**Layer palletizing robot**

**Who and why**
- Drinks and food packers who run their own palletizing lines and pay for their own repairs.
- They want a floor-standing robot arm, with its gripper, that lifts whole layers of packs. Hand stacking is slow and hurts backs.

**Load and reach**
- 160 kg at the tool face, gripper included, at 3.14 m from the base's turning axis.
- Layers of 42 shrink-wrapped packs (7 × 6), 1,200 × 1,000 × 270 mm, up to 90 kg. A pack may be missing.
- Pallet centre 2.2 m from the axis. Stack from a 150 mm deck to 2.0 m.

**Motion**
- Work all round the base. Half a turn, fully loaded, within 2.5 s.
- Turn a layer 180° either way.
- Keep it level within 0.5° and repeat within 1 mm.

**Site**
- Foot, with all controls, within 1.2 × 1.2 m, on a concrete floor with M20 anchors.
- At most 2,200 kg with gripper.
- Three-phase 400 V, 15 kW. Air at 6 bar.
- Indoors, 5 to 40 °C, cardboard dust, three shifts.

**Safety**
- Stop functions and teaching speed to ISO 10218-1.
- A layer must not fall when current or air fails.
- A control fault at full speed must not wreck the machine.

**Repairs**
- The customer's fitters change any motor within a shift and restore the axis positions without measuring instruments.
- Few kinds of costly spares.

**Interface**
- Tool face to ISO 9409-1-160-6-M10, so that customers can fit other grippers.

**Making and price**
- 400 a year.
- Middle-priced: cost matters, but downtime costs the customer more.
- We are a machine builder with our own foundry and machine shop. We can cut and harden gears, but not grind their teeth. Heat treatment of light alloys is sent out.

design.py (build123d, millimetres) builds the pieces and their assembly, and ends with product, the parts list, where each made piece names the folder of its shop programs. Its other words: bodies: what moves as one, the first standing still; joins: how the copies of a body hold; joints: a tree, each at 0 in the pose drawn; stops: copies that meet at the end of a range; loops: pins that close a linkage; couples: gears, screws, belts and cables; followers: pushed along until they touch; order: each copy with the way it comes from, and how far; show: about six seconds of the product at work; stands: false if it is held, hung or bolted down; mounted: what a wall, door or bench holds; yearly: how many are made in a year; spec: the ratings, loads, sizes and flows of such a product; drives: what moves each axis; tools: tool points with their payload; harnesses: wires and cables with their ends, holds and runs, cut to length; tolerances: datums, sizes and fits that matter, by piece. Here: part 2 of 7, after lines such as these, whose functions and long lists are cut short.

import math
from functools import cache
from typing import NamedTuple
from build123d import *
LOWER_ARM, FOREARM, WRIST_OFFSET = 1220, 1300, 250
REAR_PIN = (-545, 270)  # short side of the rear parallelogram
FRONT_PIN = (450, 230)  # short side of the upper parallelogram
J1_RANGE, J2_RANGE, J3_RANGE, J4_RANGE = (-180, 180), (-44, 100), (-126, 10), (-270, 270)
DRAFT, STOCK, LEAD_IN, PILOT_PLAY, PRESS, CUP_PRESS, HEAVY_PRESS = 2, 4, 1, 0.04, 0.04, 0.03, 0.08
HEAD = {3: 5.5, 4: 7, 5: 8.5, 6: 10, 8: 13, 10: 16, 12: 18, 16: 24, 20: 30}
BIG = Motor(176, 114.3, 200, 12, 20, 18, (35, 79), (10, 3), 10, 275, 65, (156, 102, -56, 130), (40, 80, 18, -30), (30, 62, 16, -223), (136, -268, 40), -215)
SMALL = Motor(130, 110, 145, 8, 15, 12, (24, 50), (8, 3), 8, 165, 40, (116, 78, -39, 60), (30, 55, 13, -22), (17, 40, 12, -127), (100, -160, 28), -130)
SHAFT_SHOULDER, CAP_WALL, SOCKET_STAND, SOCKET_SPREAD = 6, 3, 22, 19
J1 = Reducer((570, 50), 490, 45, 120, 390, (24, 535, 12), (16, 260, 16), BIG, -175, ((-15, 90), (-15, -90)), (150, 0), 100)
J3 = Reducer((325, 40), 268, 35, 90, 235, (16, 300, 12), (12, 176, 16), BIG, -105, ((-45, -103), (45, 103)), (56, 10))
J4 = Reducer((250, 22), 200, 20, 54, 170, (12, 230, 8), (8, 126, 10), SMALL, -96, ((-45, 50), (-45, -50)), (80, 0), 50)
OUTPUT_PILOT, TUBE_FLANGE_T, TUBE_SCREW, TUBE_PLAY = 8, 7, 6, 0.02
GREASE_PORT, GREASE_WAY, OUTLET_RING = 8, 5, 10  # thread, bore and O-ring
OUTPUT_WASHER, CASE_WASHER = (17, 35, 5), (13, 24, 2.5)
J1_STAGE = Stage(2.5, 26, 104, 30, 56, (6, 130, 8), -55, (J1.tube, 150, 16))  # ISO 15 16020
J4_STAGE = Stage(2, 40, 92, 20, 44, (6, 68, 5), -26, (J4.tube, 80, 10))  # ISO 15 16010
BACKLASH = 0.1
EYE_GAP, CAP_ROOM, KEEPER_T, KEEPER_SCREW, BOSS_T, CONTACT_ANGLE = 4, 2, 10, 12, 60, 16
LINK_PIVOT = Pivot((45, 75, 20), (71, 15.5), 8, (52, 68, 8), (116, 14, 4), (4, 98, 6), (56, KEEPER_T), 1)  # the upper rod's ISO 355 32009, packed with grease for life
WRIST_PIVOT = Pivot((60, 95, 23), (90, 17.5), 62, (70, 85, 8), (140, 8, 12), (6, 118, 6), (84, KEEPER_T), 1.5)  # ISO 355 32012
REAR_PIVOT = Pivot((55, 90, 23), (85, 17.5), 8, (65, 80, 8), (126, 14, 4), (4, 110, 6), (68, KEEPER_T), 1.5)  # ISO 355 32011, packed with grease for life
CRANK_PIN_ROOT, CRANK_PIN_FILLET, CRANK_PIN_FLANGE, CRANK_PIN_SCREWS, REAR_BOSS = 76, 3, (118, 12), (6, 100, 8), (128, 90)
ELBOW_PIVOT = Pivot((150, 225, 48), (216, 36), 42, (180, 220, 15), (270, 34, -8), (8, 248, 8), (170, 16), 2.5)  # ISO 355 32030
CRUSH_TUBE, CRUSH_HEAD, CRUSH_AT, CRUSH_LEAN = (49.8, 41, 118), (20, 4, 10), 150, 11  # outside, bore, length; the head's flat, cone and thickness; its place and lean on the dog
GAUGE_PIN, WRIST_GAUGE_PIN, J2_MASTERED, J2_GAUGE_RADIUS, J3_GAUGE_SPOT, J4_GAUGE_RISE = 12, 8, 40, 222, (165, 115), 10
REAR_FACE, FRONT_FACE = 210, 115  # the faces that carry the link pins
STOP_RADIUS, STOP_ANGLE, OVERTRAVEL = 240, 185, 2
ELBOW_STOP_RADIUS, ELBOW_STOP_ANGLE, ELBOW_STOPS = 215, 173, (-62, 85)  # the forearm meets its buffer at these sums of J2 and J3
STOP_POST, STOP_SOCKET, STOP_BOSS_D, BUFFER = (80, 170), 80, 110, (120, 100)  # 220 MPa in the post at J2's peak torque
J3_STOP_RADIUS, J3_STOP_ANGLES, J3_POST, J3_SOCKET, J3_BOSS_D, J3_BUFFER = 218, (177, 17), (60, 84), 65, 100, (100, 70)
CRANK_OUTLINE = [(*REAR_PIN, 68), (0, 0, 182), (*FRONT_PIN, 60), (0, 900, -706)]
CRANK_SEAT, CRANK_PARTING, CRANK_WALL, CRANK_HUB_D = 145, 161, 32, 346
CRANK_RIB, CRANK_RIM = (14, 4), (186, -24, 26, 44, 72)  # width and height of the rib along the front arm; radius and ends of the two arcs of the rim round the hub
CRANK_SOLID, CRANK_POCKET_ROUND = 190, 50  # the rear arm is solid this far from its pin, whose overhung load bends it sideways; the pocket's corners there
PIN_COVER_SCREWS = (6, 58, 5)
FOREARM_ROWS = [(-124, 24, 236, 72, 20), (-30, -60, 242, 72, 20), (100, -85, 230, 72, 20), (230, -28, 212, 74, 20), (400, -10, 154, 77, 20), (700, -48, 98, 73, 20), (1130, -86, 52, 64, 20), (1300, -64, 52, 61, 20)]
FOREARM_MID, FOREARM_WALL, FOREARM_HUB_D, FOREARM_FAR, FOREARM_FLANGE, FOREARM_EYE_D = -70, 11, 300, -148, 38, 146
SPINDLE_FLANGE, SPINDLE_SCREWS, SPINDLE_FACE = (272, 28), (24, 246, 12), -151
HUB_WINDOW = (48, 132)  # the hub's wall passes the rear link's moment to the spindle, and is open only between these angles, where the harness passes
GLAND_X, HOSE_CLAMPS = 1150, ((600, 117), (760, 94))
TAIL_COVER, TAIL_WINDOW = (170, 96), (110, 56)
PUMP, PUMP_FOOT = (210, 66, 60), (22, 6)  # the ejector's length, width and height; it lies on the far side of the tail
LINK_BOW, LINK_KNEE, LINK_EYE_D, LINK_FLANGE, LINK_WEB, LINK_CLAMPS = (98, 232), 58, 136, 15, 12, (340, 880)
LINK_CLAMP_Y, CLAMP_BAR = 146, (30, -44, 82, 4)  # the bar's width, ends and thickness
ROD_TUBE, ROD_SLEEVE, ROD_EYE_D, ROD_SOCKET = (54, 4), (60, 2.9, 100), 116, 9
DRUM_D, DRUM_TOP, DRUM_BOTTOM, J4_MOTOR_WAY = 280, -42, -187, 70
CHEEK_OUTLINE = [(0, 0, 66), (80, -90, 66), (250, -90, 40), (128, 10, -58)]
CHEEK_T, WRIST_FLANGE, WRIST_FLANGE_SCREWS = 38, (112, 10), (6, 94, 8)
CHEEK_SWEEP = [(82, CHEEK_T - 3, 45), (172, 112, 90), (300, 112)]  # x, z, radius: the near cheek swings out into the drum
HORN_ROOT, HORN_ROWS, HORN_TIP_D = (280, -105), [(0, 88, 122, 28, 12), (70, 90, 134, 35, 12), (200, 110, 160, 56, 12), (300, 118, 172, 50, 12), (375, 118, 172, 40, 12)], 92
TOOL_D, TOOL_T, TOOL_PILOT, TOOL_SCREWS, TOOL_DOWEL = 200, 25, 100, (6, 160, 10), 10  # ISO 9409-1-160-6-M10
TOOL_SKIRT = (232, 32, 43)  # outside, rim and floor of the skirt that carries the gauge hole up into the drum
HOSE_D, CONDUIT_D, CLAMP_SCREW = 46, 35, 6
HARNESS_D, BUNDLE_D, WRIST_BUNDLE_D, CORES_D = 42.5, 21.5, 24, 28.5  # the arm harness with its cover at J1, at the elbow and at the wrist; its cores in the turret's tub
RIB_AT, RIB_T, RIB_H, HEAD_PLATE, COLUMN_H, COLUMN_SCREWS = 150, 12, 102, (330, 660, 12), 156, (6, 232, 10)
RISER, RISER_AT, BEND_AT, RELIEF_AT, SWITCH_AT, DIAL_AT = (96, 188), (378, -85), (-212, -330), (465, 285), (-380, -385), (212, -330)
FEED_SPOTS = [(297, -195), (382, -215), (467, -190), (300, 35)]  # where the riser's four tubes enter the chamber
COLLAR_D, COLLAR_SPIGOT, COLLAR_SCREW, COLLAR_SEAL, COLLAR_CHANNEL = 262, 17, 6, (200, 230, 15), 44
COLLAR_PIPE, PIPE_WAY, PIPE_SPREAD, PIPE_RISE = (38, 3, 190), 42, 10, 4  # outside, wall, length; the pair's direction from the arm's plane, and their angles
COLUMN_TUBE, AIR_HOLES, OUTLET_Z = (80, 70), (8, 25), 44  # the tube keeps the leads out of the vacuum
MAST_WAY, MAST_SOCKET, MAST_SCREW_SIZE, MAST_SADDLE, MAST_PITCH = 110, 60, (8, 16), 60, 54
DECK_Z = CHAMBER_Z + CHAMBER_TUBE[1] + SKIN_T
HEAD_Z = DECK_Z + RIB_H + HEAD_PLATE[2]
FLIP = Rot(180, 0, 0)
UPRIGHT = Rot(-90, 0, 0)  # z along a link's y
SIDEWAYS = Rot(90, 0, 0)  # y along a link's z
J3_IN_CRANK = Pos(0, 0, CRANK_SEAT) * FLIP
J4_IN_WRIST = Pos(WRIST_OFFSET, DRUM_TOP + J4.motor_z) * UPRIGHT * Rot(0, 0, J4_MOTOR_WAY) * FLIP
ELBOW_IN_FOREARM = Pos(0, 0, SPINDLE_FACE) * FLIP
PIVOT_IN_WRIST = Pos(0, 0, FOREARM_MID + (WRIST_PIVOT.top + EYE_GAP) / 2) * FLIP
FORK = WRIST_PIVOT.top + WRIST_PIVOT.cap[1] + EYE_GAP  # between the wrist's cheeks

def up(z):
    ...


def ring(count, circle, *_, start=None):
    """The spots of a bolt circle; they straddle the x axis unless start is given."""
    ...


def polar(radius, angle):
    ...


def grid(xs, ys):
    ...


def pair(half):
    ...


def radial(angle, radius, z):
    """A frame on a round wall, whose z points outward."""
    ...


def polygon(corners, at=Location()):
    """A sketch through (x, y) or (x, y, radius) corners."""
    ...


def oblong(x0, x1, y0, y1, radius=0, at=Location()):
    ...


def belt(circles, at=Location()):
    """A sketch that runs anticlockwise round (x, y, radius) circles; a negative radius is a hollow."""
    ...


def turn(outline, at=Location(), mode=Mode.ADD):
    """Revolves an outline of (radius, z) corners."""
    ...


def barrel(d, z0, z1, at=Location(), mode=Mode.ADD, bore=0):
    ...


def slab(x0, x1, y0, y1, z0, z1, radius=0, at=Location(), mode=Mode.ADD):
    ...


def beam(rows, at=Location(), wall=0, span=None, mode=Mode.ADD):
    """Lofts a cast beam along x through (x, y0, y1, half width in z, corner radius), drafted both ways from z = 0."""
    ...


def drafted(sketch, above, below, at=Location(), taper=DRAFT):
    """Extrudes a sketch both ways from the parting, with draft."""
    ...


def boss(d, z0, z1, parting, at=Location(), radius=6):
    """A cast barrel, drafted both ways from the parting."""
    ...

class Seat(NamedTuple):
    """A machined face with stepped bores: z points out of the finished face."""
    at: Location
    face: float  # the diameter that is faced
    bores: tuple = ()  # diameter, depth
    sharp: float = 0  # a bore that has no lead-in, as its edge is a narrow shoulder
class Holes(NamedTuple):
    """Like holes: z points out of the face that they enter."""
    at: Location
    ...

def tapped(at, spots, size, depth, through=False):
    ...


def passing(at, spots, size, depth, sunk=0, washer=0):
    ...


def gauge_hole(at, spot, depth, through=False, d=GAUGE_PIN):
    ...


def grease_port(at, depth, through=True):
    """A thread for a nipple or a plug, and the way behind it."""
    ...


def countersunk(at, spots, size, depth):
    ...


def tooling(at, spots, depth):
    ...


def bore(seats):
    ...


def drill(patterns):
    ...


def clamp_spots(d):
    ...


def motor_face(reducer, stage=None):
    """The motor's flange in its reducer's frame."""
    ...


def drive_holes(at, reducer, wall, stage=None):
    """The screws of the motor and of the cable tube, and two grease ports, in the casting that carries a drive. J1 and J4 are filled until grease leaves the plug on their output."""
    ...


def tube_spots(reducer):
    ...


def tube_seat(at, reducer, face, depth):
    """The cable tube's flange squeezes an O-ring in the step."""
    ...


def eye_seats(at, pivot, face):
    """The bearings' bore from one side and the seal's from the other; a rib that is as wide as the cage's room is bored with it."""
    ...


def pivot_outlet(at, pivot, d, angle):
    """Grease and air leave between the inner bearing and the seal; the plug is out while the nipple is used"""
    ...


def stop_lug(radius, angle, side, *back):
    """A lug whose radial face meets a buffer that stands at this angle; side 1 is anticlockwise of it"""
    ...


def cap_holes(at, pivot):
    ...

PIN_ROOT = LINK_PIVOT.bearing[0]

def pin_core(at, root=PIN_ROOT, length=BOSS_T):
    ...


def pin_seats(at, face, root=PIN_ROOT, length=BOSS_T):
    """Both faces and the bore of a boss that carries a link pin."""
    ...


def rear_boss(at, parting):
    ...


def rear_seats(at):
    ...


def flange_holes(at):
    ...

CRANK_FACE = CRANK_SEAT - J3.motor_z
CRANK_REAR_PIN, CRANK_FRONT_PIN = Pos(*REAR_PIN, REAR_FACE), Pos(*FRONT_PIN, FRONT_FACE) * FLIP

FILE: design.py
J3_STOPS_IN_CRANK = [Pos(*polar(J3_STOP_RADIUS, angle), CRANK_SEAT) * FLIP for angle in J3_STOP_ANGLES]
CRANK_GAUGE = Pos(*J3_GAUGE_SPOT, CRANK_FACE - 5)
CRANK_CLAMP = Pos(-235, 170, CRANK_FACE) * Rot(0, 0, -30)
CRANK_TOP_CLAMP = Pos(-60, 208, 193) * UPRIGHT * Rot(0, 0, 90)
BELL_CRANK_SEATS = [
    Seat(J3_IN_CRANK, CRANK_HUB_D + 6, ((J3.pilot, J3.back + 4),)),
    Seat(up(CRANK_FACE), CRANK_HUB_D + 6, ((BIG.pilot, CRANK_WALL + 2),)),
    *[Seat(at, J3_BOSS_D + 6, ((J3_POST[0], J3_SOCKET),)) for at in J3_STOPS_IN_CRANK],
    *rear_seats(CRANK_REAR_PIN),
    *pin_seats(CRANK_FRONT_PIN, 108),
]
BELL_CRANK_HOLES = [
    passing(up(CRANK_FACE), ring(*J3.case_screws), J3.case_screws[2], -J3.motor_z, 13 + CASE_WASHER[2], CASE_WASHER[1]),
    *drive_holes(J3_IN_CRANK, J3, CRANK_WALL),
    tapped(CRANK_CLAMP, clamp_spots(CONDUIT_D), CLAMP_SCREW, 14),
    tapped(CRANK_TOP_CLAMP, clamp_spots(BUNDLE_D), CLAMP_SCREW, 14),
    flange_holes(CRANK_REAR_PIN),
    tapped(CRANK_FRONT_PIN * up(-BOSS_T) * FLIP, ring(*PIN_COVER_SCREWS), PIN_COVER_SCREWS[2], 13),
    gauge_hole(CRANK_GAUGE, (0, 0), 21, True),
]
# Seen from above: the rear arm thins toward its pin, the front arm is cranked toward the forearm
CRANK_NEAR = [(-640, REAR_FACE - 4), (-420, REAR_FACE - 4, 300), (-240, CRANK_FACE - 5, 300), (195, CRANK_FACE - 5, 120), (395, FRONT_FACE + BOSS_T - 2, 100), (550, FRONT_FACE + BOSS_T - 2)]
CRANK_FAR = [(550, FRONT_FACE + 3), (380, FRONT_FACE + 3, 200), (210, CRANK_SEAT + 3, 200), (-300, CRANK_SEAT + 3, 2000), (-640, CRANK_SEAT + 7)]
BELL_CRANK_TOOLING = [tooling(up(CRANK_FACE), [(-420, 210), (-215, 95), (160, 168)], 140)]


@cache
def bell_crank_skin():
    with BuildPart() as part:
        drafted(belt(CRANK_OUTLINE), 100, 100, up(CRANK_PARTING))
        extrude(polygon(CRANK_NEAR + CRANK_FAR, SIDEWAYS), 400, both=True, mode=Mode.INTERSECT)
        flanks = [face for face in part.faces() if abs(face.normal_at().Z) < 0.2]
        fillet([edge for edge in part.edges() if sum(edge in face.edges() for face in flanks) == 1], 9)
        add(crank_ribs())
        boss(CRANK_HUB_D, CRANK_SEAT - STOCK, CRANK_FACE + STOCK, CRANK_PARTING, radius=3)
        rear_boss(CRANK_REAR_PIN, CRANK_PARTING)
        for at in J3_STOPS_IN_CRANK:
            boss(J3_BOSS_D - 8, -30, STOCK - 1, CRANK_SEAT - CRANK_PARTING, at, 2)
        boss(98, FRONT_FACE - STOCK, FRONT_FACE + BOSS_T + STOCK, CRANK_PARTING, Pos(*FRONT_PIN), 3)
        extrude(oblong(-20, 20, -44, 44, 10, CRANK_CLAMP * up(-20)), 20, taper=5)
        slab(-40, 40, -36, 36, -25, 0, 8, CRANK_TOP_CLAMP)
    return part.part


def crank_ribs():
    """The rib along the front arm's lower edge, and the rim round the hub, which is broken at the gauge hole."""
    (width, height), (radius, *ends) = CRANK_RIB, CRANK_RIM
    (_, _, hub), (x, y, eye) = CRANK_OUTLINE[1:3]
    along = math.degrees(math.atan2(y, x) + math.asin((hub - eye) / math.hypot(x, y)))
    with BuildPart() as part:
        extrude(oblong(110, 400, 12 - hub, 12 + width + 6 - hub, 9, Rot(0, 0, along) * up(CRANK_PARTING + 5)), 90, taper=DRAFT)
        for start, end in zip(ends[::2], ends[1::2]):
            with BuildSketch(Plane.XY.offset(CRANK_FACE - 10)):
                SlotArc(Edge.make_circle(radius, start_angle=start, end_angle=end), width)
            extrude(amount=12, taper=10)
        extrude(polygon([(x, z + height, *bend) for x, z, *bend in CRANK_NEAR] + [(x, z - 10) for x, z, *_ in CRANK_NEAR[::-1]], SIDEWAYS), 400, both=True, mode=Mode.INTERSECT)
    return part.part


def crank_pockets(spare):
    """In the back of both arms"""
    with BuildSketch() as sketch:
        add(belt([(x, y, r - 20 + spare) for x, y, r in CRANK_OUTLINE]))
        for x, y, r in CRANK_OUTLINE[:3]:
            with Locations((x, y)):
                Circle(r - 4 - spare / 2, mode=Mode.SUBTRACT)
        with Locations(*[polar(J3_STOP_RADIUS, angle) for angle in J3_STOP_ANGLES]):
            Circle((J3_BOSS_D - spare) / 2, mode=Mode.SUBTRACT)
        fillet(sketch.vertices(), 6)
        with Locations(REAR_PIN):
            Circle(CRANK_SOLID - spare, mode=Mode.SUBTRACT)
        fillet(sketch.vertices().sort_by_distance((*REAR_PIN, 0))[:2], CRANK_POCKET_ROUND + spare)
    return sketch.sketch


@cache
def bell_crank_room():
    floor = J3.motor_z + CRANK_WALL
    with BuildPart() as part:
        extrude(up(100) * crank_pockets(0), 130)
        extrude(polygon([(x, z - 20, *radius) for x, z, *radius in CRANK_NEAR] + [(550, 90), (-640, 90)], SIDEWAYS), 400, both=True, mode=Mode.INTERSECT)
        turn([(0, 30), (J3.pilot / 2 - STOCK, 30), (J3.pilot / 2 - STOCK, floor, 6), (BIG.pilot / 2 - 5, floor), (BIG.pilot / 2 - 5, J3.motor_z - 30), (0, J3.motor_z - 30)], J3_IN_CRANK)
        for at in J3_STOPS_IN_CRANK:
            barrel(J3_POST[0] - 2 * STOCK, -J3_SOCKET - 6, 30, at)
        pin_core(CRANK_REAR_PIN, CRANK_PIN_ROOT, REAR_BOSS[1])
        pin_core(CRANK_FRONT_PIN)
    return part.part


def make_bell_crank():
    with BuildPart() as part:
        add(bell_crank_skin())
        add(bell_crank_room(), mode=Mode.SUBTRACT)
        bore(BELL_CRANK_SEATS)
        drill(BELL_CRANK_HOLES + BELL_CRANK_TOOLING)
    return part.part


LINK_EYES = [Pos(x, 0, REAR_FACE) for x in (0, LOWER_ARM)]
LINK_MID, LINK_HALF = REAR_FACE + (EYE_GAP + REAR_PIVOT.top) / 2, (REAR_PIVOT.top - EYE_GAP) / 2 - 2
LINK_CLAMP_ATS = [Pos(x, LINK_CLAMP_Y, LINK_MID + LINK_HALF) for x in LINK_CLAMPS]
BAR_SPOTS = clamp_spots(CONDUIT_D) + [(0, CLAMP_BAR[2] - 14)]
REAR_LINK_SEATS = [seat for at in LINK_EYES for seat in eye_seats(at, REAR_PIVOT, LINK_EYE_D + 8)]
REAR_LINK_HOLES = [cap_holes(at, REAR_PIVOT) for at in LINK_EYES] + [tapped(at, BAR_SPOTS, CLAMP_SCREW, 14) for at in LINK_CLAMP_ATS]
REAR_LINK_TOOLING = [tooling(up(LINK_MID + LINK_WEB / 2), [(75, 110), (LOWER_ARM / 2, 190), (LOWER_ARM - 75, 110)], LINK_WEB)]


def link_outline(inset, start):
    """The bowed shank between the eyes."""
    c, s, half = math.cos(math.radians(LINK_KNEE)), math.sin(math.radians(LINK_KNEE)), LINK_EYE_D / 2 - 5 - inset
    inner, outer = LINK_BOW[0] + inset, LINK_BOW[1] - inset
    end = [((outer * c - half) / s, outer, 40 - inset), (start * c - half * s, start * s + half * c, 14), (start * c + half * s, start * s - half * c, 14), ((inner * c + half) / s, inner, 90 + inset)]
    return end + [(LOWER_ARM - x, y, r) for x, y, r in end[::-1]]


def link_pockets(way):
    with BuildPart() as part:
        with BuildSketch(Plane.XY.offset(LINK_MID + way * (LINK_HALF + 1))) as sketch:
            add(polygon(link_outline(LINK_FLANGE, LINK_EYE_D / 2 + 6)))
            with Locations(*[(x, 0) for x in LINK_CLAMPS]):
                Rectangle(34, 600, mode=Mode.SUBTRACT)
            fillet([v for v in sketch.vertices() if min(abs(v.X - x) for x in LINK_CLAMPS) < 20], 14)
        extrude(amount=-way * (LINK_HALF + 1 - LINK_WEB / 2), taper=5)
        fillet(part.edges().group_by(Axis.Z)[0 if way > 0 else -1], 6)
    return part.part


@cache
def rear_link_skin():
    with BuildPart() as part:
        drafted(polygon(link_outline(0, -10)), LINK_HALF, LINK_HALF, up(LINK_MID))
        fillet(part.edges().group_by(Axis.Z)[-1] + part.edges().group_by(Axis.Z)[0], 6)
        for way in (1, -1):
            add(link_pockets(way), mode=Mode.SUBTRACT)
        for at in LINK_EYES:
            boss(LINK_EYE_D, EYE_GAP - STOCK, REAR_PIVOT.top + STOCK, LINK_MID - REAR_FACE, at, 3)
    return part.part


@cache
def rear_link_room():
    with BuildPart() as part:
        for at in LINK_EYES:
            barrel(REAR_PIVOT.core, -10, REAR_PIVOT.top + 20, at)
    return part.part


def make_rear_link():
    with BuildPart() as part:
        add(rear_link_skin())
        add(rear_link_room(), mode=Mode.SUBTRACT)
        bore(REAR_LINK_SEATS)
        drill(REAR_LINK_HOLES + REAR_LINK_TOOLING)
    return part.part


FOREARM_FACE = CRANK_SEAT - J3.front
PIVOT_IN_FOREARM = Pos(FOREARM, 0) * PIVOT_IN_WRIST
SPINDLE_SEAT = ELBOW_IN_FOREARM * up(-SPINDLE_FLANGE[1])
TAIL_PAD, TAIL_SPOTS = Pos(125, 233, FOREARM_MID) * Rot(0, 0, -7) * UPRIGHT, grid(pair(TAIL_COVER[0] / 2 - 13), pair(TAIL_COVER[1] / 2 - 14))
PUMP_PAD, PUMP_SPOTS = Pos(150, 172, FOREARM_FAR + 1) * Rot(0, 0, -5) * FLIP, grid(pair((PUMP[0] + PUMP_FOOT[0]) / 2), pair(PUMP[1] / 2 - 7))
PUMP_HOLE, CABLE_HOLE = Pos(-70, 190, FOREARM_MID - FOREARM_ROWS[0][3]) * FLIP, 40  # the ejector's leads come out here
# The inlet of the hose swivel lies beside the wrist pivot, and a stay from the forearm turns it
SWIVEL_LEAN, SWIVEL_DROP, SWIVEL_GRIP, STAY_SPOTS = 12, 20, 140, grid([0], pair(20))
STAY_PAD = Pos(FOREARM, 0, FOREARM_MID) * Rot(0, 0, -SWIVEL_LEAN) * Pos(-SWIVEL_GRIP, HOSE_D / 2 + 5) * UPRIGHT
TAIL_GLAND = Pos(FOREARM_ROWS[0][0], 142, FOREARM_MID) * Rot(0, -90, 90)
NOSE_GLAND = Pos(GLAND_X, -6, FOREARM_MID + 68)
EYE_NIPPLE_WAY = up(WRIST_PIVOT.middle) * Rot(0, 0, -45) * Rot(0, 90, 0)
EYE_NIPPLE = PIVOT_IN_FOREARM * EYE_NIPPLE_WAY * up(FOREARM_EYE_D / 2 + 2)
EYE_OUTLET = pivot_outlet(PIVOT_IN_FOREARM, WRIST_PIVOT, FOREARM_EYE_D - 2, 90)
FOREARM_GAUGE = Pos(*J3_GAUGE_SPOT, 22)
HOSE_CLAMP_ATS = [Pos(x, y, FOREARM_MID - 12) * Rot(0, 0, -8) * UPRIGHT for x, y in HOSE_CLAMPS]
FOREARM_SEATS = [
    Seat(up(FOREARM_FACE + OUTPUT_PILOT), FOREARM_HUB_D + 10, ((J3.output, OUTPUT_PILOT),)),
    Seat(up(FOREARM_FAR) * FLIP, FOREARM_HUB_D + 10, ((SPINDLE_FLANGE[0], SPINDLE_FACE + SPINDLE_FLANGE[1] - FOREARM_FAR),)),
    *eye_seats(PIVOT_IN_FOREARM, WRIST_PIVOT, FOREARM_EYE_D + 8),
]
GLAND_SPOTS = grid([0], pair(30))
FOREARM_HOLES = [
    passing(up(FOREARM_FACE - FOREARM_FLANGE - 3) * FLIP, ring(*J3.output_screws), J3.output_screws[2], FOREARM_FLANGE + 3, 3, OUTPUT_WASHER[1]),
    tapped(SPINDLE_SEAT, ring(*SPINDLE_SCREWS), SPINDLE_SCREWS[2], 28),
    cap_holes(PIVOT_IN_FOREARM, WRIST_PIVOT),
    tapped(PUMP_PAD, PUMP_SPOTS, 6, 19),
    *[tapped(at, spots, 6, 19, True) for at, spots in ((TAIL_PAD, TAIL_SPOTS), (STAY_PAD, STAY_SPOTS))],
    *[tapped(at, GLAND_SPOTS, CLAMP_SCREW, 20, True) for at in (TAIL_GLAND, NOSE_GLAND)],
    *[tapped(at, clamp_spots(HOSE_D), CLAMP_SCREW, 26, True) for at in HOSE_CLAMP_ATS],
    *grease_port(EYE_NIPPLE, (FOREARM_EYE_D - WRIST_PIVOT.bearing[1]) / 2 + 3),
    *EYE_OUTLET,
    gauge_hole(FOREARM_GAUGE, (0, 0), 16),
]
FOREARM_TOOLING = [tooling(up(20), [(260, 20), (260, 110), (1060, -10)], 180)]
J3_LUG_RADII, J3_LUG_LEVELS = (J3.flange[0] / 2 + 5, J3_STOP_RADIUS + 24), (8, FOREARM_FACE, CRANK_SEAT - 12)  # its underside, the top of its root, its top
J3_LUG_FACES = [(angle - end - side * (OVERTRAVEL + math.degrees(math.asin(J3_BUFFER[0] / 2 / J3_STOP_RADIUS)))) % 360 for angle, end, side in zip(J3_STOP_ANGLES, J3_RANGE, (-1, 1))]


def j3_lug_outline(inner, spare=0):
    """Two radial faces; the root reaches in to the hub"""
    first, second = J3_LUG_FACES
    with BuildSketch() as sketch:
        with BuildLine():
            Polyline(polar(inner, first), polar(J3_LUG_RADII[1], first), polar(J3_LUG_RADII[1], second), polar(inner, second))
            ThreePointArc(polar(inner, second), polar(inner, (first + second) / 2), polar(inner, first))
        make_face()
        fillet(sketch.vertices(), 8)
        if spare:
            offset(amount=spare)
    return sketch.sketch


@cache
def forearm_skin():
    folded, stretched = (90 + ELBOW_STOP_ANGLE - stop for stop in ELBOW_STOPS)
    with BuildPart() as part:
        beam(FOREARM_ROWS, up(FOREARM_MID))
        boss(FOREARM_HUB_D, FOREARM_FAR - STOCK, FOREARM_FACE + OUTPUT_PILOT + STOCK, FOREARM_MID)
        boss(FOREARM_EYE_D, EYE_GAP - STOCK, WRIST_PIVOT.top + STOCK, (EYE_GAP + WRIST_PIVOT.top) / 2, PIVOT_IN_FOREARM, 3)
        drafted(stop_lug(ELBOW_STOP_RADIUS, folded, 1, (330, 4), (220, -22)), 40, 40, up(FOREARM_MID))
        drafted(stop_lug(ELBOW_STOP_RADIUS, stretched, -1, (-205, 103, 10), (-104, 112)), 40, 40, up(FOREARM_MID))
        under, root, top = J3_LUG_LEVELS
        extrude(up(under) * j3_lug_outline(FOREARM_HUB_D / 2 - 5, 12), root - under, taper=DRAFT)
        extrude(up(root) * j3_lug_outline(J3_LUG_RADII[0]), top - root, taper=1.2)
        boss(36, -26, 0, -24, FOREARM_GAUGE, 1)
        barrel(24, -10, 0, EYE_NIPPLE)
        for at, length, width in ((TAIL_PAD, *TAIL_COVER), (STAY_PAD, 32, 70)):
            slab(*pair(length / 2 + 2), *pair(width / 2 + 2), -11, 0, 10, at)
        extrude(oblong(*pair(PUMP[0] / 2 + PUMP_FOOT[0] + 3), *pair(PUMP[1] / 2 + 3), 10, PUMP_PAD * up(-12)), 12, taper=5)
        for at in HOSE_CLAMP_ATS:
            extrude(oblong(-22, 22, -46, 46, 10, at * up(-13)), 13, taper=5)
        extrude(oblong(-32, 32, -44, 44, 20, NOSE_GLAND * up(-12)), 12, taper=5)
    return part.part


def hub_wall(top):
    sill = FOREARM_MID - 14
    with BuildPart() as part:
        barrel(FOREARM_HUB_D - 20, FOREARM_FAR - 10, top)
        extrude(polygon([(0, 0), *(polar(FOREARM_HUB_D, angle) for angle in HUB_WINDOW)], up(sill)), top - sill, mode=Mode.SUBTRACT)
    return part.part


@cache
def forearm_room():
    floor = FOREARM_FACE - FOREARM_FLANGE - 3
    with BuildPart() as part:
        beam(FOREARM_ROWS, up(FOREARM_MID), FOREARM_WALL, (FOREARM_ROWS[0][0] + 14, FOREARM - 50))
        barrel(FOREARM_EYE_D - 10, -10, 200, PIVOT_IN_FOREARM, Mode.SUBTRACT)
        add(hub_wall(floor), mode=Mode.SUBTRACT)
        turn([(0, FOREARM_FAR - 30), (111, FOREARM_FAR - 30), (111, floor, 3), (55, floor), (55, FOREARM_FACE + STOCK), (J3.output / 2 - STOCK, FOREARM_FACE + STOCK), (J3.output / 2 - STOCK, FOREARM_FACE + 40), (0, FOREARM_FACE + 40)])
        barrel(SPINDLE_FLANGE[0] - 2 * STOCK, STOCK, 55, SPINDLE_SEAT)
        barrel(WRIST_PIVOT.core, -10, WRIST_PIVOT.top + 20, PIVOT_IN_FOREARM)
        for at in (TAIL_GLAND, NOSE_GLAND, PUMP_HOLE):
            barrel(CABLE_HOLE, -30, 10, at)
        slab(*pair(TAIL_WINDOW[0] / 2), *pair(TAIL_WINDOW[1] / 2), -30, 10, 15, TAIL_PAD)
    return part.part


def make_forearm():
    with BuildPart() as part:
        add(forearm_skin())
        add(forearm_room(), mode=Mode.SUBTRACT)
        bore(FOREARM_SEATS)
        drill(FOREARM_HOLES + FOREARM_TOOLING)
    return part.part


NEAR_CHEEK, FAR_CHEEK = PIVOT_IN_WRIST * up(-CHEEK_T) * FLIP, PIVOT_IN_WRIST * up(FORK + CHEEK_T)
SKIRT = DRUM_TOP + J4.motor_z - DRUM_BOTTOM
WRIST_CLAMP = Pos(172, DRUM_TOP, 62) * UPRIGHT * Rot(0, 0, 90)
MANIFOLD_AT = J4_IN_WRIST * Pos(J4_STAGE.centres + 76, 0, J4.motor_z + 42) * Rot(0, 90, 0)
MANIFOLD_SPOTS = grid([-27], (-15, 40))  # both on the flat of the motor's housing
DRUM_BORE, DRUM_WALL = J4.flange[0] + 6, 10.5
COLLAR_SCREW_ATS = [radial(J4_MOTOR_WAY + way, DRUM_BORE / 2, SKIRT - COLLAR_SPIGOT / 2) for way in (30, 150, 270)]
WRIST_BODY_SEATS = [
    Seat(J4_IN_WRIST * up(SKIRT), DRUM_D + 10, ((DRUM_BORE, SKIRT), (J4.pilot, SKIRT + J4.back + 3))),
    Seat(J4_IN_WRIST * motor_face(J4, J4_STAGE) * FLIP, 196, ((SMALL.pilot, 12),)),
    tube_seat(J4_IN_WRIST, J4, 170, 22),
    Seat(NEAR_CHEEK, WRIST_FLANGE[0] + 14, ((WRIST_PIVOT.seal[0], CHEEK_T + 1),)),
    Seat(FAR_CHEEK, WRIST_FLANGE[0] + 14, ((WRIST_PIVOT.seal[0], CHEEK_T + 1),)),
    *pin_seats(CRANK_FRONT_PIN * up(-BOSS_T) * FLIP, 108),
]
WRIST_BODY_HOLES = [
    tapped(J4_IN_WRIST, ring(*J4.case_screws), J4.case_screws[2], 20),
    *drive_holes(J4_IN_WRIST, J4, 20, J4_STAGE),
    tapped(NEAR_CHEEK, ring(*WRIST_FLANGE_SCREWS), WRIST_FLANGE_SCREWS[2], 20),
    tapped(WRIST_CLAMP, clamp_spots(WRIST_BUNDLE_D), CLAMP_SCREW, 14),
    tapped(MANIFOLD_AT, MANIFOLD_SPOTS, 8, 18),
    *[countersunk(J4_IN_WRIST * at * up(DRUM_WALL), [(0, 0)], COLLAR_SCREW, DRUM_WALL + 2) for at in COLLAR_SCREW_ATS],
    gauge_hole(Pos(WRIST_OFFSET + DRUM_D / 2, DRUM_BOTTOM + J4_GAUGE_RISE) * Rot(0, 90, 0), (0, 0), 13, True, WRIST_GAUGE_PIN),
]
WEB_TOP, WEB_T = DRUM_TOP - 40, 25  # between the cheeks
WRIST_BODY_TOOLING = [tooling(UPRIGHT * up(WEB_TOP), grid((118, 132, 146), (118, 135)), WEB_T), tooling(up(190), [(50, -115), (12, -78), (414, 166)], 400)]


def wrist_cheek(z, sweep=()):
    with BuildPart() as part:
        extrude(belt(CHEEK_OUTLINE, up(z)), DRUM_D / 2 if sweep else CHEEK_T - 3)
        if sweep:
            extrude(polygon([(-100, z), (sweep[-1][0], z), *sweep[::-1], (-100, sweep[0][1])], SIDEWAYS), 200, both=True, mode=Mode.INTERSECT)
        flanks = [face for face in part.faces() if abs(face.normal_at().Z) < 0.2]
        fillet([edge for edge in part.edges() if sum(edge in face.edges() for face in flanks) == 1], 8)
    return part.part

@cache
def wrist_body_skin():
    near, top = PIVOT_IN_WRIST.position.Z, J4.motor_z
    horn = Pos(*HORN_ROOT) * Rot(0, 0, math.degrees(math.atan2(FRONT_PIN[1] - HORN_ROOT[1], FRONT_PIN[0] - HORN_ROOT[0])))
    with BuildPart() as part:
        turn([(0, top - STOCK), (80, top - STOCK), (83, top + 3), (DRUM_D / 2 - 1, top + 3, 12), (DRUM_D / 2 + 1, top + 45), (DRUM_D / 2 - 2, SKIRT + STOCK), (0, SKIRT + STOCK)], J4_IN_WRIST)
        extrude(oblong(-90, 76, -72, 72, 22, J4_IN_WRIST * motor_face(J4, J4_STAGE) * up(-STOCK)), 86)
        fillet(part.edges(Select.NEW), 6)
        add(wrist_cheek(near, CHEEK_SWEEP))
        add(wrist_cheek(near - FORK - CHEEK_T + 3))
        slab(105, 260, WEB_TOP - WEB_T, WEB_TOP, near - FORK - 20, near + 20, 10)
        for at in (NEAR_CHEEK, FAR_CHEEK):
            barrel(WRIST_FLANGE[0] + 2, -10, STOCK, at)
        beam(HORN_ROWS, horn * SIDEWAYS)
        beam([(x, near - 20, near + rise, 8, 6) for (x, _, near, *_), rise in zip(HORN_ROWS, (3, 9, 11, 6, -2))], horn * Rot(0, 0, -4) * Pos(0, -8) * SIDEWAYS, span=(45, 310))  # rib along its front edge
        boss(HORN_TIP_D, -BOSS_T - STOCK, STOCK, -BOSS_T / 2, CRANK_FRONT_PIN, 3)
        extrude(oblong(-20, 20, -38, 38, 8, WRIST_CLAMP * up(-45)), 45, taper=DRAFT)
    return part.part


@cache
def wrist_body_room():
    top = J4.motor_z
    with BuildPart() as part:
        turn([(0, top - 20), (21, top - 20), (21, top + 20), (75, top + 20), (79, top + 24), (J4.pilot / 2 - 2, top + 24, 4), (J4.pilot / 2 - 2, -J4.back - 12), (J4.pilot / 2 - STOCK, -J4.back - 8), (J4.pilot / 2 - STOCK, STOCK), (J4.flange[0] / 2 - 1, STOCK), (J4.flange[0] / 2 - 1, SKIRT + 30), (0, SKIRT + 30)], J4_IN_WRIST)
        barrel(SMALL.pilot - 2 * STOCK, -20, 67, J4_IN_WRIST * motor_face(J4, J4_STAGE))
        barrel(WRIST_PIVOT.seal[0] - 2 * STOCK, -CHEEK_T - 20, FORK + CHEEK_T + 20, PIVOT_IN_WRIST)
        pin_core(CRANK_FRONT_PIN)
    return part.part


def make_wrist_body():
    with BuildPart() as part:
        add(wrist_body_skin())
        add(wrist_body_room(), mode=Mode.SUBTRACT)
        bore(WRIST_BODY_SEATS)
        drill(WRIST_BODY_HOLES + WRIST_BODY_TOOLING)
    return part.part


# ================================================================ turned pieces
class Turned(NamedTuple):
    """A turned piece: its (radius, z) outline runs anticlockwise, from the inside of its lower face."""
    corners: list
    holes: tuple = ()
    chamfer: float = 0.8
    fillets: tuple = ()  # shoulders, each (radius, z, the fillet's radius)

    @property
    def outline(self):
        """The outline with every outside corner chamfered."""
        points, out = [Vector(*p) for p in self.corners], []
        for a, b, c in zip(points[-1:] + points, points, points[1:] + points[:1]):
            before, after = (b - a).normalized(), (c - b).normalized()
            size = min(self.chamfer, (b - a).length / 2.5, (c - b).length / 2.5)
            out += [b - before * size, b + after * size] if b.X > 0 and before.cross(after).Z > 0.9 else [b]
        return [(p.X, p.Y) for p in out]


def sleeve(bore, d, z0, z1, holes=(), chamfer=0.8):
    return Turned([(bore / 2, z0), (d / 2, z0), (d / 2, z1), (bore / 2, z1)], holes, chamfer)


def steps(z, *sizes):
    """The corners of a stepped side, from z through (diameter, to z) steps."""
    corners = []
    for d, end in sizes:
        corners, z = corners + [(d / 2, z), (d / 2, end)], end
    return corners


def turned(piece):
    with BuildPart() as part:
        turn([next((shoulder for shoulder in piece.fillets if shoulder[:2] == corner), corner) for corner in piece.outline])
        drill(piece.holes)
    return part.part


def jacking(at, circle, depth):
    """Two threads by which a flange is pushed off its register."""
    return tapped(at, ring(2, circle), 8, depth, True)


def journal_fillet(pivot):
    return pivot.bearing[0] / 2, pivot.first, pivot.fillet


def keeper(pivot, spots=((0, 0),)):
    d, thickness = pivot.keeper
    return sleeve(0, d, 0, thickness, [countersunk(up(thickness), spots, KEEPER_SCREW, thickness)])


def cap(pivot, shaft=0, nipple=False):
    """Its nose bears on the outer cup, and its flange squeezes the O-ring."""
    top = pivot.top + pivot.cap[1]
    side = steps(pivot.cups[1], (pivot.bearing[1] - 0.2, pivot.top), (pivot.cap[0], top))
    inside = steps(top, (shaft, pivot.end + pivot.keeper[1] + CAP_ROOM), (pivot.room, pivot.end), (pivot.cup[0], pivot.cups[1]))
    holes = [countersunk(up(top), ring(*pivot.cap_screws), pivot.cap_screws[2], pivot.cap[1])] + [tapped(up(top), [(0, 0)], GREASE_PORT, pivot.cap[1], True)] * nipple
    return Turned(inside[-1:] + side + inside[:-1], holes, 0.3)


def spacers(pivot, holes=()):
    """Both are ground to suit each pair of bearings: the outer one until the cap clamps the cups, the inner one for 0.03 of preload."""
    z = pivot.first + pivot.bearing[2]
    return sleeve(pivot.bearing[0] + 0.2, pivot.cone_nose, z, pivot.second, chamfer=0.5), sleeve(pivot.room, pivot.bearing[1] - 0.2, z, pivot.second, holes, 0.5)


def post(size, socket):
    """It has a thread for the puller."""
    d, height = size
    return Turned([(0, -socket), *steps(-socket, (d + HEAVY_PRESS, 10), (d - 2, height)), (0, height)], [tapped(up(height), [(0, 0)], 20, 30)])


def cable_tube(reducer, wall, bore):
    foot, top = reducer.motor_z - TUBE_FLANGE_T, reducer.front - 8
    side = steps(foot, (reducer.tube + 40, reducer.motor_z), (reducer.tube + 2 - PILOT_PLAY, reducer.motor_z + wall), (reducer.tube - TUBE_PLAY, top))
    return Turned([(bore / 2, foot), *side, (bore / 2, top)], [passing(up(foot) * FLIP, tube_spots(reducer), TUBE_SCREW, TUBE_FLANGE_T)], 1.5)


PIN_FOOT, PIN_TOP = 1 - BOSS_T, LINK_PIVOT.end - 1
LINK_PIN = Turned([(0, PIN_FOOT), *steps(PIN_FOOT, (PIN_ROOT + PRESS, 0), (LINK_PIVOT.seal[0], LINK_PIVOT.first), (LINK_PIVOT.bearing[0], PIN_TOP)), (0, PIN_TOP)],
                  [tapped(at, [(0, 0)], KEEPER_SCREW, 24) for at in (up(PIN_TOP), up(PIN_FOOT) * FLIP)], fillets=[journal_fillet(LINK_PIVOT)])
PIN_KEEPER, END_PLATE, ROD_CAP = keeper(LINK_PIVOT), keeper(WRIST_PIVOT), cap(LINK_PIVOT)
PIN_COVER = END_PLATE._replace(holes=[*END_PLATE.holes, countersunk(up(KEEPER_T), ring(*PIN_COVER_SCREWS), PIN_COVER_SCREWS[2], KEEPER_T)])
LINK_INNER_SPACER, LINK_OUTER_SPACER = spacers(LINK_PIVOT)
CRANK_PIN_FOOT, CRANK_PIN_TOP = -REAR_BOSS[1] - CRANK_PIN_FLANGE[1], REAR_PIVOT.end - 1
CRANK_PIN = Turned([(0, CRANK_PIN_FOOT), *steps(CRANK_PIN_FOOT, (CRANK_PIN_FLANGE[0], -REAR_BOSS[1]), (CRANK_PIN_ROOT + HEAVY_PRESS, 0), (REAR_PIVOT.seal[0], REAR_PIVOT.first), (REAR_PIVOT.bearing[0], CRANK_PIN_TOP)), (0, CRANK_PIN_TOP)],
                   [passing(up(CRANK_PIN_FOOT) * FLIP, ring(*CRANK_PIN_SCREWS), CRANK_PIN_SCREWS[2], CRANK_PIN_FLANGE[1]), tapped(up(CRANK_PIN_TOP), [(0, 0)], KEEPER_SCREW, 24)],
                   fillets=[(REAR_PIVOT.seal[0] / 2, 0, CRANK_PIN_FILLET), journal_fillet(REAR_PIVOT)])
REAR_KEEPER, LINK_CAP = keeper(REAR_PIVOT), cap(REAR_PIVOT)
REAR_INNER_SPACER, REAR_OUTER_SPACER = spacers(REAR_PIVOT)

ELBOW_KEEPER_SPOTS, SPINDLE_BORE, SPINDLE_HOLLOW, SPINDLE_FILLET = ring(8, 120), 80, 96, 5
ELBOW_SPINDLE = Turned([(SPINDLE_HOLLOW / 2, -SPINDLE_FLANGE[1]), *steps(-SPINDLE_FLANGE[1], (SPINDLE_FLANGE[0] - 0.2, 0), (ELBOW_PIVOT.seal[0], ELBOW_PIVOT.first), (ELBOW_PIVOT.bearing[0], ELBOW_PIVOT.end - 1)),
                        *steps(ELBOW_PIVOT.end - 1, (SPINDLE_BORE, ELBOW_PIVOT.end - 40), (SPINDLE_HOLLOW, 0))[:-1]],
                       [passing(Location(), ring(*SPINDLE_SCREWS), SPINDLE_SCREWS[2], SPINDLE_FLANGE[1], 13), tapped(up(ELBOW_PIVOT.end - 1), ELBOW_KEEPER_SPOTS, KEEPER_SCREW, 24), jacking(Location(), SPINDLE_SCREWS[1] - 20, SPINDLE_FLANGE[1])],
                       fillets=[(ELBOW_PIVOT.seal[0] / 2, 0, SPINDLE_FILLET), journal_fillet(ELBOW_PIVOT)])
ELBOW_KEEPER, ELBOW_CAP = keeper(ELBOW_PIVOT, ELBOW_KEEPER_SPOTS), cap(ELBOW_PIVOT, nipple=True)
ELBOW_INNER_SPACER, ELBOW_OUTER_SPACER = spacers(ELBOW_PIVOT)

SHAFT_FOOT, SHAFT_TOP = -CHEEK_T - WRIST_FLANGE[1], FORK + CHEEK_T
WRIST_SHAFT = Turned([(0, SHAFT_FOOT), *steps(SHAFT_FOOT, (WRIST_FLANGE[0], -CHEEK_T), (WRIST_PIVOT.seal[0] - PILOT_PLAY, WRIST_PIVOT.first), (WRIST_PIVOT.bearing[0], SHAFT_TOP)), (0, SHAFT_TOP)],
                     [passing(up(SHAFT_FOOT) * FLIP, ring(*WRIST_FLANGE_SCREWS), WRIST_FLANGE_SCREWS[2], WRIST_FLANGE[1]), tapped(up(SHAFT_TOP), [(0, 0)], KEEPER_SCREW, 24)], fillets=[journal_fillet(WRIST_PIVOT)])
WRIST_BUSH = sleeve(WRIST_PIVOT.bearing[0] + PILOT_PLAY, WRIST_PIVOT.seal[0] - PILOT_PLAY, WRIST_PIVOT.end, SHAFT_TOP + 1)
WRIST_CAP = cap(WRIST_PIVOT, WRIST_PIVOT.seal[0] + 4)
WRIST_INNER_SPACER, WRIST_OUTER_SPACER = spacers(WRIST_PIVOT, [Holes(EYE_NIPPLE_WAY * up(WRIST_PIVOT.bearing[1] / 2), [(0, 0)], 12, 10, through=True)])

ROD_MID = (EYE_GAP + LINK_PIVOT.top) / 2
ROD_EYE_BORE = steps(LINK_PIVOT.top, *LINK_PIVOT.bores, (LINK_PIVOT.rib, EYE_GAP + LINK_PIVOT.seal_depth), (LINK_PIVOT.seal[1], EYE_GAP))
ROD_EYE = Turned(ROD_EYE_BORE[-1:] + steps(EYE_GAP, (ROD_EYE_D, LINK_PIVOT.top)) + ROD_EYE_BORE[:-1], [cap_holes(Location(), LINK_PIVOT)], 0.5)
ROD_START = ROD_EYE_D / 2 - ROD_SOCKET
STOP, J3_STOP = post(STOP_POST, STOP_SOCKET), post(J3_POST, J3_SOCKET)
CRUSH_CUP = Turned([(CRUSH_TUBE[1] / 2, -CRUSH_TUBE[2]), *steps(-CRUSH_TUBE[2], (CRUSH_TUBE[0], -CRUSH_HEAD[1])), (CRUSH_HEAD[0] / 2, 0), (0, 0), (0, -CRUSH_HEAD[2]), (CRUSH_TUBE[1] / 2, -CRUSH_HEAD[2])], chamfer=0.5)
J1_TUBE, J4_TUBE = cable_tube(J1, 34, 90), cable_tube(J4, 20, 40)

TOOL_FACE = J4.front + TOOL_T
DOWEL_SPOT, DOWEL_DEPTH = [(TOOL_SCREWS[1] / 2, 0)], 12
J4_OUTLET, TOOL_GAUGE = Rot(0, 0, 180) * Pos(TOOL_D / 2, 0, J4.front + 10) * Rot(0, 90, 0), Pos(TOOL_SKIRT[0] / 2, 0, SKIRT - J4_GAUGE_RISE) * Rot(0, 90, 0)
TOOL_CROSS_HOLES = [*grease_port(J4_OUTLET, TOOL_D / 2 + J4.outlet[0] + 3, False), Holes(up(J4.front) * FLIP, [J4.outlet], GREASE_WAY - 1, 10), gauge_hole(TOOL_GAUGE, (0, 0), 10, d=WRIST_GAUGE_PIN)]
TOOL_FLANGE = Turned([(J4.pilot / 2 + 2, TOOL_SKIRT[1]), *steps(TOOL_SKIRT[1], (TOOL_SKIRT[0], SKIRT), (TOOL_D, TOOL_FACE)),
                      *steps(TOOL_FACE, (TOOL_PILOT, TOOL_FACE - 8), (J4.tube + 6, J4.front), (J4.output, TOOL_SKIRT[2]), (J4.pilot + 4, TOOL_SKIRT[1]))[:-1]],
                     [passing(up(TOOL_FACE), ring(*J4.output_screws), J4.output_screws[2], TOOL_T, 11), tapped(up(TOOL_FACE), ring(*TOOL_SCREWS), TOOL_SCREWS[2], 16), Holes(up(TOOL_FACE), DOWEL_SPOT, TOOL_DOWEL, DOWEL_DEPTH, "reamed"), jacking(up(TOOL_FACE), J4.output_screws[1], TOOL_T)])
SPIGOT_D, SPIGOT_BORE, SPIGOT_IN, SPIGOT_OUT, HOSE_BORE = 36, 30, 9, 42, 38
HOSE_SPIGOT = Turned([(SPIGOT_BORE / 2, -SPIGOT_IN), *steps(-SPIGOT_IN, (SPIGOT_D + HEAVY_PRESS, 0), (HOSE_D, 6), (HOSE_BORE, SPIGOT_OUT)), (SPIGOT_BORE / 2, SPIGOT_OUT)])
SWIVEL_SCREWS = (4, 96, 6)
SWIVEL_PLATE = sleeve(0, WRIST_FLANGE[0], 0, KEEPER_T, [*END_PLATE.holes, tapped(up(KEEPER_T), ring(*SWIVEL_SCREWS), SWIVEL_SCREWS[2], KEEPER_T, True)])


def bearing_of(x, y):
    return math.degrees(math.atan2(y, x))


# The collar, in the frame of the J4 reducer: its channel lies between two lip seals
CHANNEL_TOP = TOOL_FACE + 5 + COLLAR_SEAL[2]
CHANNEL_Z, CHANNEL_D, COLLAR_TOP, COLLAR_END = CHANNEL_TOP + COLLAR_CHANNEL / 2, COLLAR_SEAL[1] - 4, SKIRT - COLLAR_SPIGOT, CHANNEL_TOP + COLLAR_CHANNEL + COLLAR_SEAL[2] + 1
PIPE_ATS = [radial(J4_MOTOR_WAY + PIPE_WAY + way, CHANNEL_D / 2, CHANNEL_Z) * Rot(0, PIPE_RISE, 0) for way in pair(PIPE_SPREAD)]
COLLAR_PORTS = [Holes(at * up(21), [(0, 0)], COLLAR_PIPE[0] + 0.1, 26, "reamed", True) for at in PIPE_ATS]
COLLAR_HOLES = [tapped(at, [(0, 0)], COLLAR_SCREW, 11, True) for at in COLLAR_SCREW_ATS] + [
    Holes(radial(J4_MOTOR_WAY, DRUM_BORE / 2, SKIRT - J4_GAUGE_RISE), [(0, 0)], WRIST_GAUGE_PIN + 1, 11, through=True),
    Holes(radial(J4_MOTOR_WAY + 180, COLLAR_D / 2, J4_OUTLET.position.Z), [(0, 0)], 20, 15, through=True)]  # for the gauge pin, and for the grease plug of the tool flange
COLLAR_INSIDE = steps(COLLAR_END, (COLLAR_SEAL[1], CHANNEL_TOP + COLLAR_CHANNEL), (CHANNEL_D, CHANNEL_TOP), (COLLAR_SEAL[1], TOOL_FACE + 3), (TOOL_SKIRT[0] + 4, COLLAR_TOP))
VACUUM_COLLAR = Turned(COLLAR_INSIDE[-1:] + steps(COLLAR_TOP, (DRUM_BORE - 2 * PILOT_PLAY, SKIRT), (COLLAR_D, COLLAR_END)) + COLLAR_INSIDE[:-1], COLLAR_PORTS + COLLAR_HOLES, 0.5)

COLUMN_T, COLUMN_BORE, COLUMN_TOP = 18, TOOL_D - 18, COLUMN_H + 6
COLUMN_PORTS = [radial(bearing_of(*at), TOOL_D / 2, OUTLET_Z) for at in (RISER_AT, BEND_AT)]
COLUMN_OUTLETS = [Holes(at, [(0, 0)], SPIGOT_D, 12, "reamed", True) for at in COLUMN_PORTS]
COLUMN_HOLES = [passing(up(COLUMN_T), ring(*COLUMN_SCREWS), COLUMN_SCREWS[2], COLUMN_T), passing(up(COLUMN_H), ring(*TOOL_SCREWS), TOOL_SCREWS[2], COLUMN_T), Holes(up(COLUMN_H), DOWEL_SPOT, TOOL_DOWEL + 0.1, DOWEL_DEPTH + 1),
                *[Holes(radial(360 * k / AIR_HOLES[0], TOOL_D / 2, COLUMN_H + TOOL_FACE - CHANNEL_Z), [(0, 0)], AIR_HOLES[1], 11, through=True) for k in range(AIR_HOLES[0])]]
# The column is closed by the tool flange and the head plate, with sealant on both faces; the tube passes a lip seal in the head plate
COLUMN_INSIDE = steps(COLUMN_TOP, (COLUMN_TUBE[0], COLUMN_H - COLUMN_T), (COLUMN_BORE, 0))
COLUMN = Turned(COLUMN_INSIDE[-1:] + steps(0, (COLUMN_SCREWS[1] + 26, COLUMN_T), (TOOL_D, COLUMN_H), (TOOL_PILOT - PILOT_PLAY, COLUMN_TOP)) + COLUMN_INSIDE[:-1], COLUMN_HOLES + COLUMN_OUTLETS)
LEAD_TUBE, LEAD_SEAL = sleeve(COLUMN_TUBE[1], COLUMN_TUBE[0] + HEAVY_PRESS, -HEAD_PLATE[2] - 3, COLUMN_H, chamfer=1.5), (COLUMN_TUBE[0], 100, 10)
RISER_BORE = RISER[0] - 24
RISER_PORT = radial(bearing_of(*RISER_AT) + 180, RISER[0] / 2, HEAD_Z + OUTLET_Z - DECK_Z)
FEED_PORTS = [radial(bearing_of(x - RISER_AT[0], y - RISER_AT[1]), RISER[0] / 2, z) for (x, y), z in zip(FEED_SPOTS, (165, 165, 165, 130))]
RISER_INLET, FEED_HOLES = Holes(RISER_PORT, [(0, 0)], SPIGOT_D, 18, "reamed", True), [tapped(at, [(0, 0)], 16, 14, True) for at in FEED_PORTS]
VACUUM_RISER = Turned([(RISER_BORE / 2, 0), *steps(0, RISER), (0, RISER[1]), (0, RISER[1] - 10), (RISER_BORE / 2, RISER[1] - 10)], [RISER_INLET, *FEED_HOLES], 2)
BEND_FOOT = 30
BEND_SOCKET = sleeve(SPIGOT_D, 58, 0, BEND_FOOT)


def pinion_teeth(reducer, stage):
    """z = 0 is the motor's flange."""
    return reducer.motor.shaft[1] - 5 - stage.width, reducer.motor.shaft[1] + 1


def pinion_blank(reducer, stage):
    r, (z0, z1) = reducer.motor.shaft[0] / 2, pinion_teeth(reducer, stage)
    return Turned([(r, SHAFT_SHOULDER), *steps(SHAFT_SHOULDER, (stage.hub, z0), (stage.module * (stage.pinion + 2), z1)), (r, z1)], chamfer=0.5)


def wheel_foot(reducer, stage):
    return reducer.motor_z + reducer.motor.shaft[1] - 2 - stage.width


def wheel_blank(reducer, stage):
    foot, top = wheel_foot(reducer, stage), stage.input_z + 4
    side = steps(foot, (stage.module * (stage.wheel + 2), foot + stage.width), (reducer.sleeve[0] + 14, top))
    (_, circle, screw), shoulder = stage.screws, foot + stage.bearing[2]
    floor = shoulder + screw + 1  # the screws' heads lie behind the bearing
    inside = steps(top, (reducer.sleeve[0], stage.input_z), (reducer.tube + 6, floor), (circle + HEAD[screw] + 0.5, shoulder), (stage.housing, foot))
    return Turned(inside[-1:] + side + inside[:-1], [passing(up(floor) * FLIP, ring(*stage.screws), screw, stage.input_z - floor)], 0.5)


def gear(blank, module, teeth, z0, z1, motor=None):
    """Involute teeth of 20 degrees, one of them on +x, and the keyway for a motor's shaft."""
    pitch = module * teeth / 2
    base, root, tip = pitch * math.cos(math.radians(20)), pitch - 1.25 * module, pitch + module + 0.3

    def flank(r, side):
        roll = math.acos(min(base / r, 1))
        angle = (math.pi * module / 2 + BACKLASH) / (2 * pitch) + math.tan(roll) - roll - math.tan(math.radians(20)) + math.radians(20)
        return r * math.cos(angle), side * r * math.sin(angle)

    with BuildPart() as part:
        add(turned(blank))
        with BuildSketch(mode=Mode.PRIVATE) as gap:
            with BuildLine():
                for side in (1, -1):
                    Spline([flank(root + (tip - root) * k / 4, side) for k in range(5)])
                for r in (root, tip):
                    Line(flank(r, 1), flank(r, -1))
            make_face()
        with BuildSketch(Plane.XY.offset(z0)):
            with Locations(*[Rot(0, 0, (k + 0.5) * 360 / teeth) for k in range(teeth)]):
                add(gap.sketch)
        extrude(amount=z1 - z0, mode=Mode.SUBTRACT)
        if motor:
            keyway(motor, 0, z1)
    return part.part


def keyway_reach(motor):
    return motor.shaft[0] / 2 + motor.key[1] + 0.3


def keyway(motor, z0, z1):
    """For a parallel key to DIN 6885."""
    slab(0, keyway_reach(motor), *pair(motor.key[0] / 2), z0, z1, mode=Mode.SUBTRACT)


def pinion(reducer, stage):
    return gear(pinion_blank(reducer, stage), stage.module, stage.pinion, *pinion_teeth(reducer, stage), reducer.motor)


def wheel(reducer, stage):
    foot = wheel_foot(reducer, stage)
    return gear(wheel_blank(reducer, stage), stage.module, stage.wheel, foot, foot + stage.width)


def make_link_pin():
    return turned(LINK_PIN)


def make_crank_pin():
    return turned(CRANK_PIN)


def make_link_inner_spacer():
    return turned(LINK_INNER_SPACER)


def make_link_outer_spacer():
    return turned(LINK_OUTER_SPACER)


def make_pin_keeper():
    return turned(PIN_KEEPER)


def make_end_plate():
    return turned(END_PLATE)


def make_pin_cover():
    return turned(PIN_COVER)


def make_rod_cap():
    return turned(ROD_CAP)


def make_link_cap():
    return turned(LINK_CAP)


def make_rear_keeper():
    return turned(REAR_KEEPER)


def make_rear_inner_spacer():
    return turned(REAR_INNER_SPACER)


def make_rear_outer_spacer():
    return turned(REAR_OUTER_SPACER)


def make_elbow_spindle():
    return turned(ELBOW_SPINDLE)


def make_elbow_keeper():
    return turned(ELBOW_KEEPER)


def make_elbow_cap():
    return turned(ELBOW_CAP)


def make_elbow_inner_spacer():
    return turned(ELBOW_INNER_SPACER)


def make_elbow_outer_spacer():
    return turned(ELBOW_OUTER_SPACER)


def make_wrist_shaft():
    return turned(WRIST_SHAFT)


def make_wrist_bush():
    return turned(WRIST_BUSH)


def make_wrist_cap():
    return turned(WRIST_CAP)


def make_wrist_inner_spacer():
    return turned(WRIST_INNER_SPACER)


def make_wrist_outer_spacer():
    return turned(WRIST_OUTER_SPACER)


def make_stop_post():
    return turned(STOP)


def make_j3_stop_post():
    return turned(J3_STOP)


def make_crush_tube():
    return turned(CRUSH_CUP)


def make_j1_cable_tube():
    return turned(J1_TUBE)


def make_j4_cable_tube():
    return turned(J4_TUBE)


def make_tool_flange():
    with BuildPart() as part:
        add(turned(TOOL_FLANGE))
        drill(TOOL_CROSS_HOLES)
    return part.part


def make_gripper_column():
    return turned(COLUMN)


def make_lead_tube():
    return turned(LEAD_TUBE)


def make_vacuum_collar():
    return turned(VACUUM_COLLAR)


def make_swivel_plate():
    return turned(SWIVEL_PLATE)


def make_bend_socket():
    return turned(BEND_SOCKET)


def make_hose_spigot():
    return turned(HOSE_SPIGOT)


def make_vacuum_riser():
    return turned(VACUUM_RISER)


def make_rod_eye():
    with BuildPart() as part:
        add(turned(ROD_EYE))
        slab(ROD_START, ROD_EYE_D, *pair(ROD_EYE_D), 0, LINK_PIVOT.top + 1, mode=Mode.SUBTRACT)  # flat for the tube
    return part.part


def make_j1_pinion():
    return pinion(J1, J1_STAGE)


def make_j4_pinion():
    return pinion(J4, J4_STAGE)


def make_j1_centre_gear():
    return wheel(J1, J1_STAGE)


def make_j4_centre_gear():
    return wheel(J4, J4_STAGE)


# ================================================================ milled and moulded pieces
MANIFOLD, MANIFOLD_PITCH = (-38, 42, 104, 60), 56  # bottom, top, half length, depth
*MANIFOLD_PORTS, MAST_SEAT = [Pos(MANIFOLD[1], y, MANIFOLD[3] / 2) * Rot(0, 90, 0) for y in (*[k * MANIFOLD_PITCH - 70 for k in range(3)], 85)]  # two outlets, the inlet, the mast
MANIFOLD_END, MAST_SCREW = Pos(10, -MANIFOLD[2], MANIFOLD[3] / 2) * Rot(90, 0, 0), Pos(MANIFOLD[1] - MAST_SOCKET / 2, MANIFOLD[2], MANIFOLD[3] / 2) * UPRIGHT
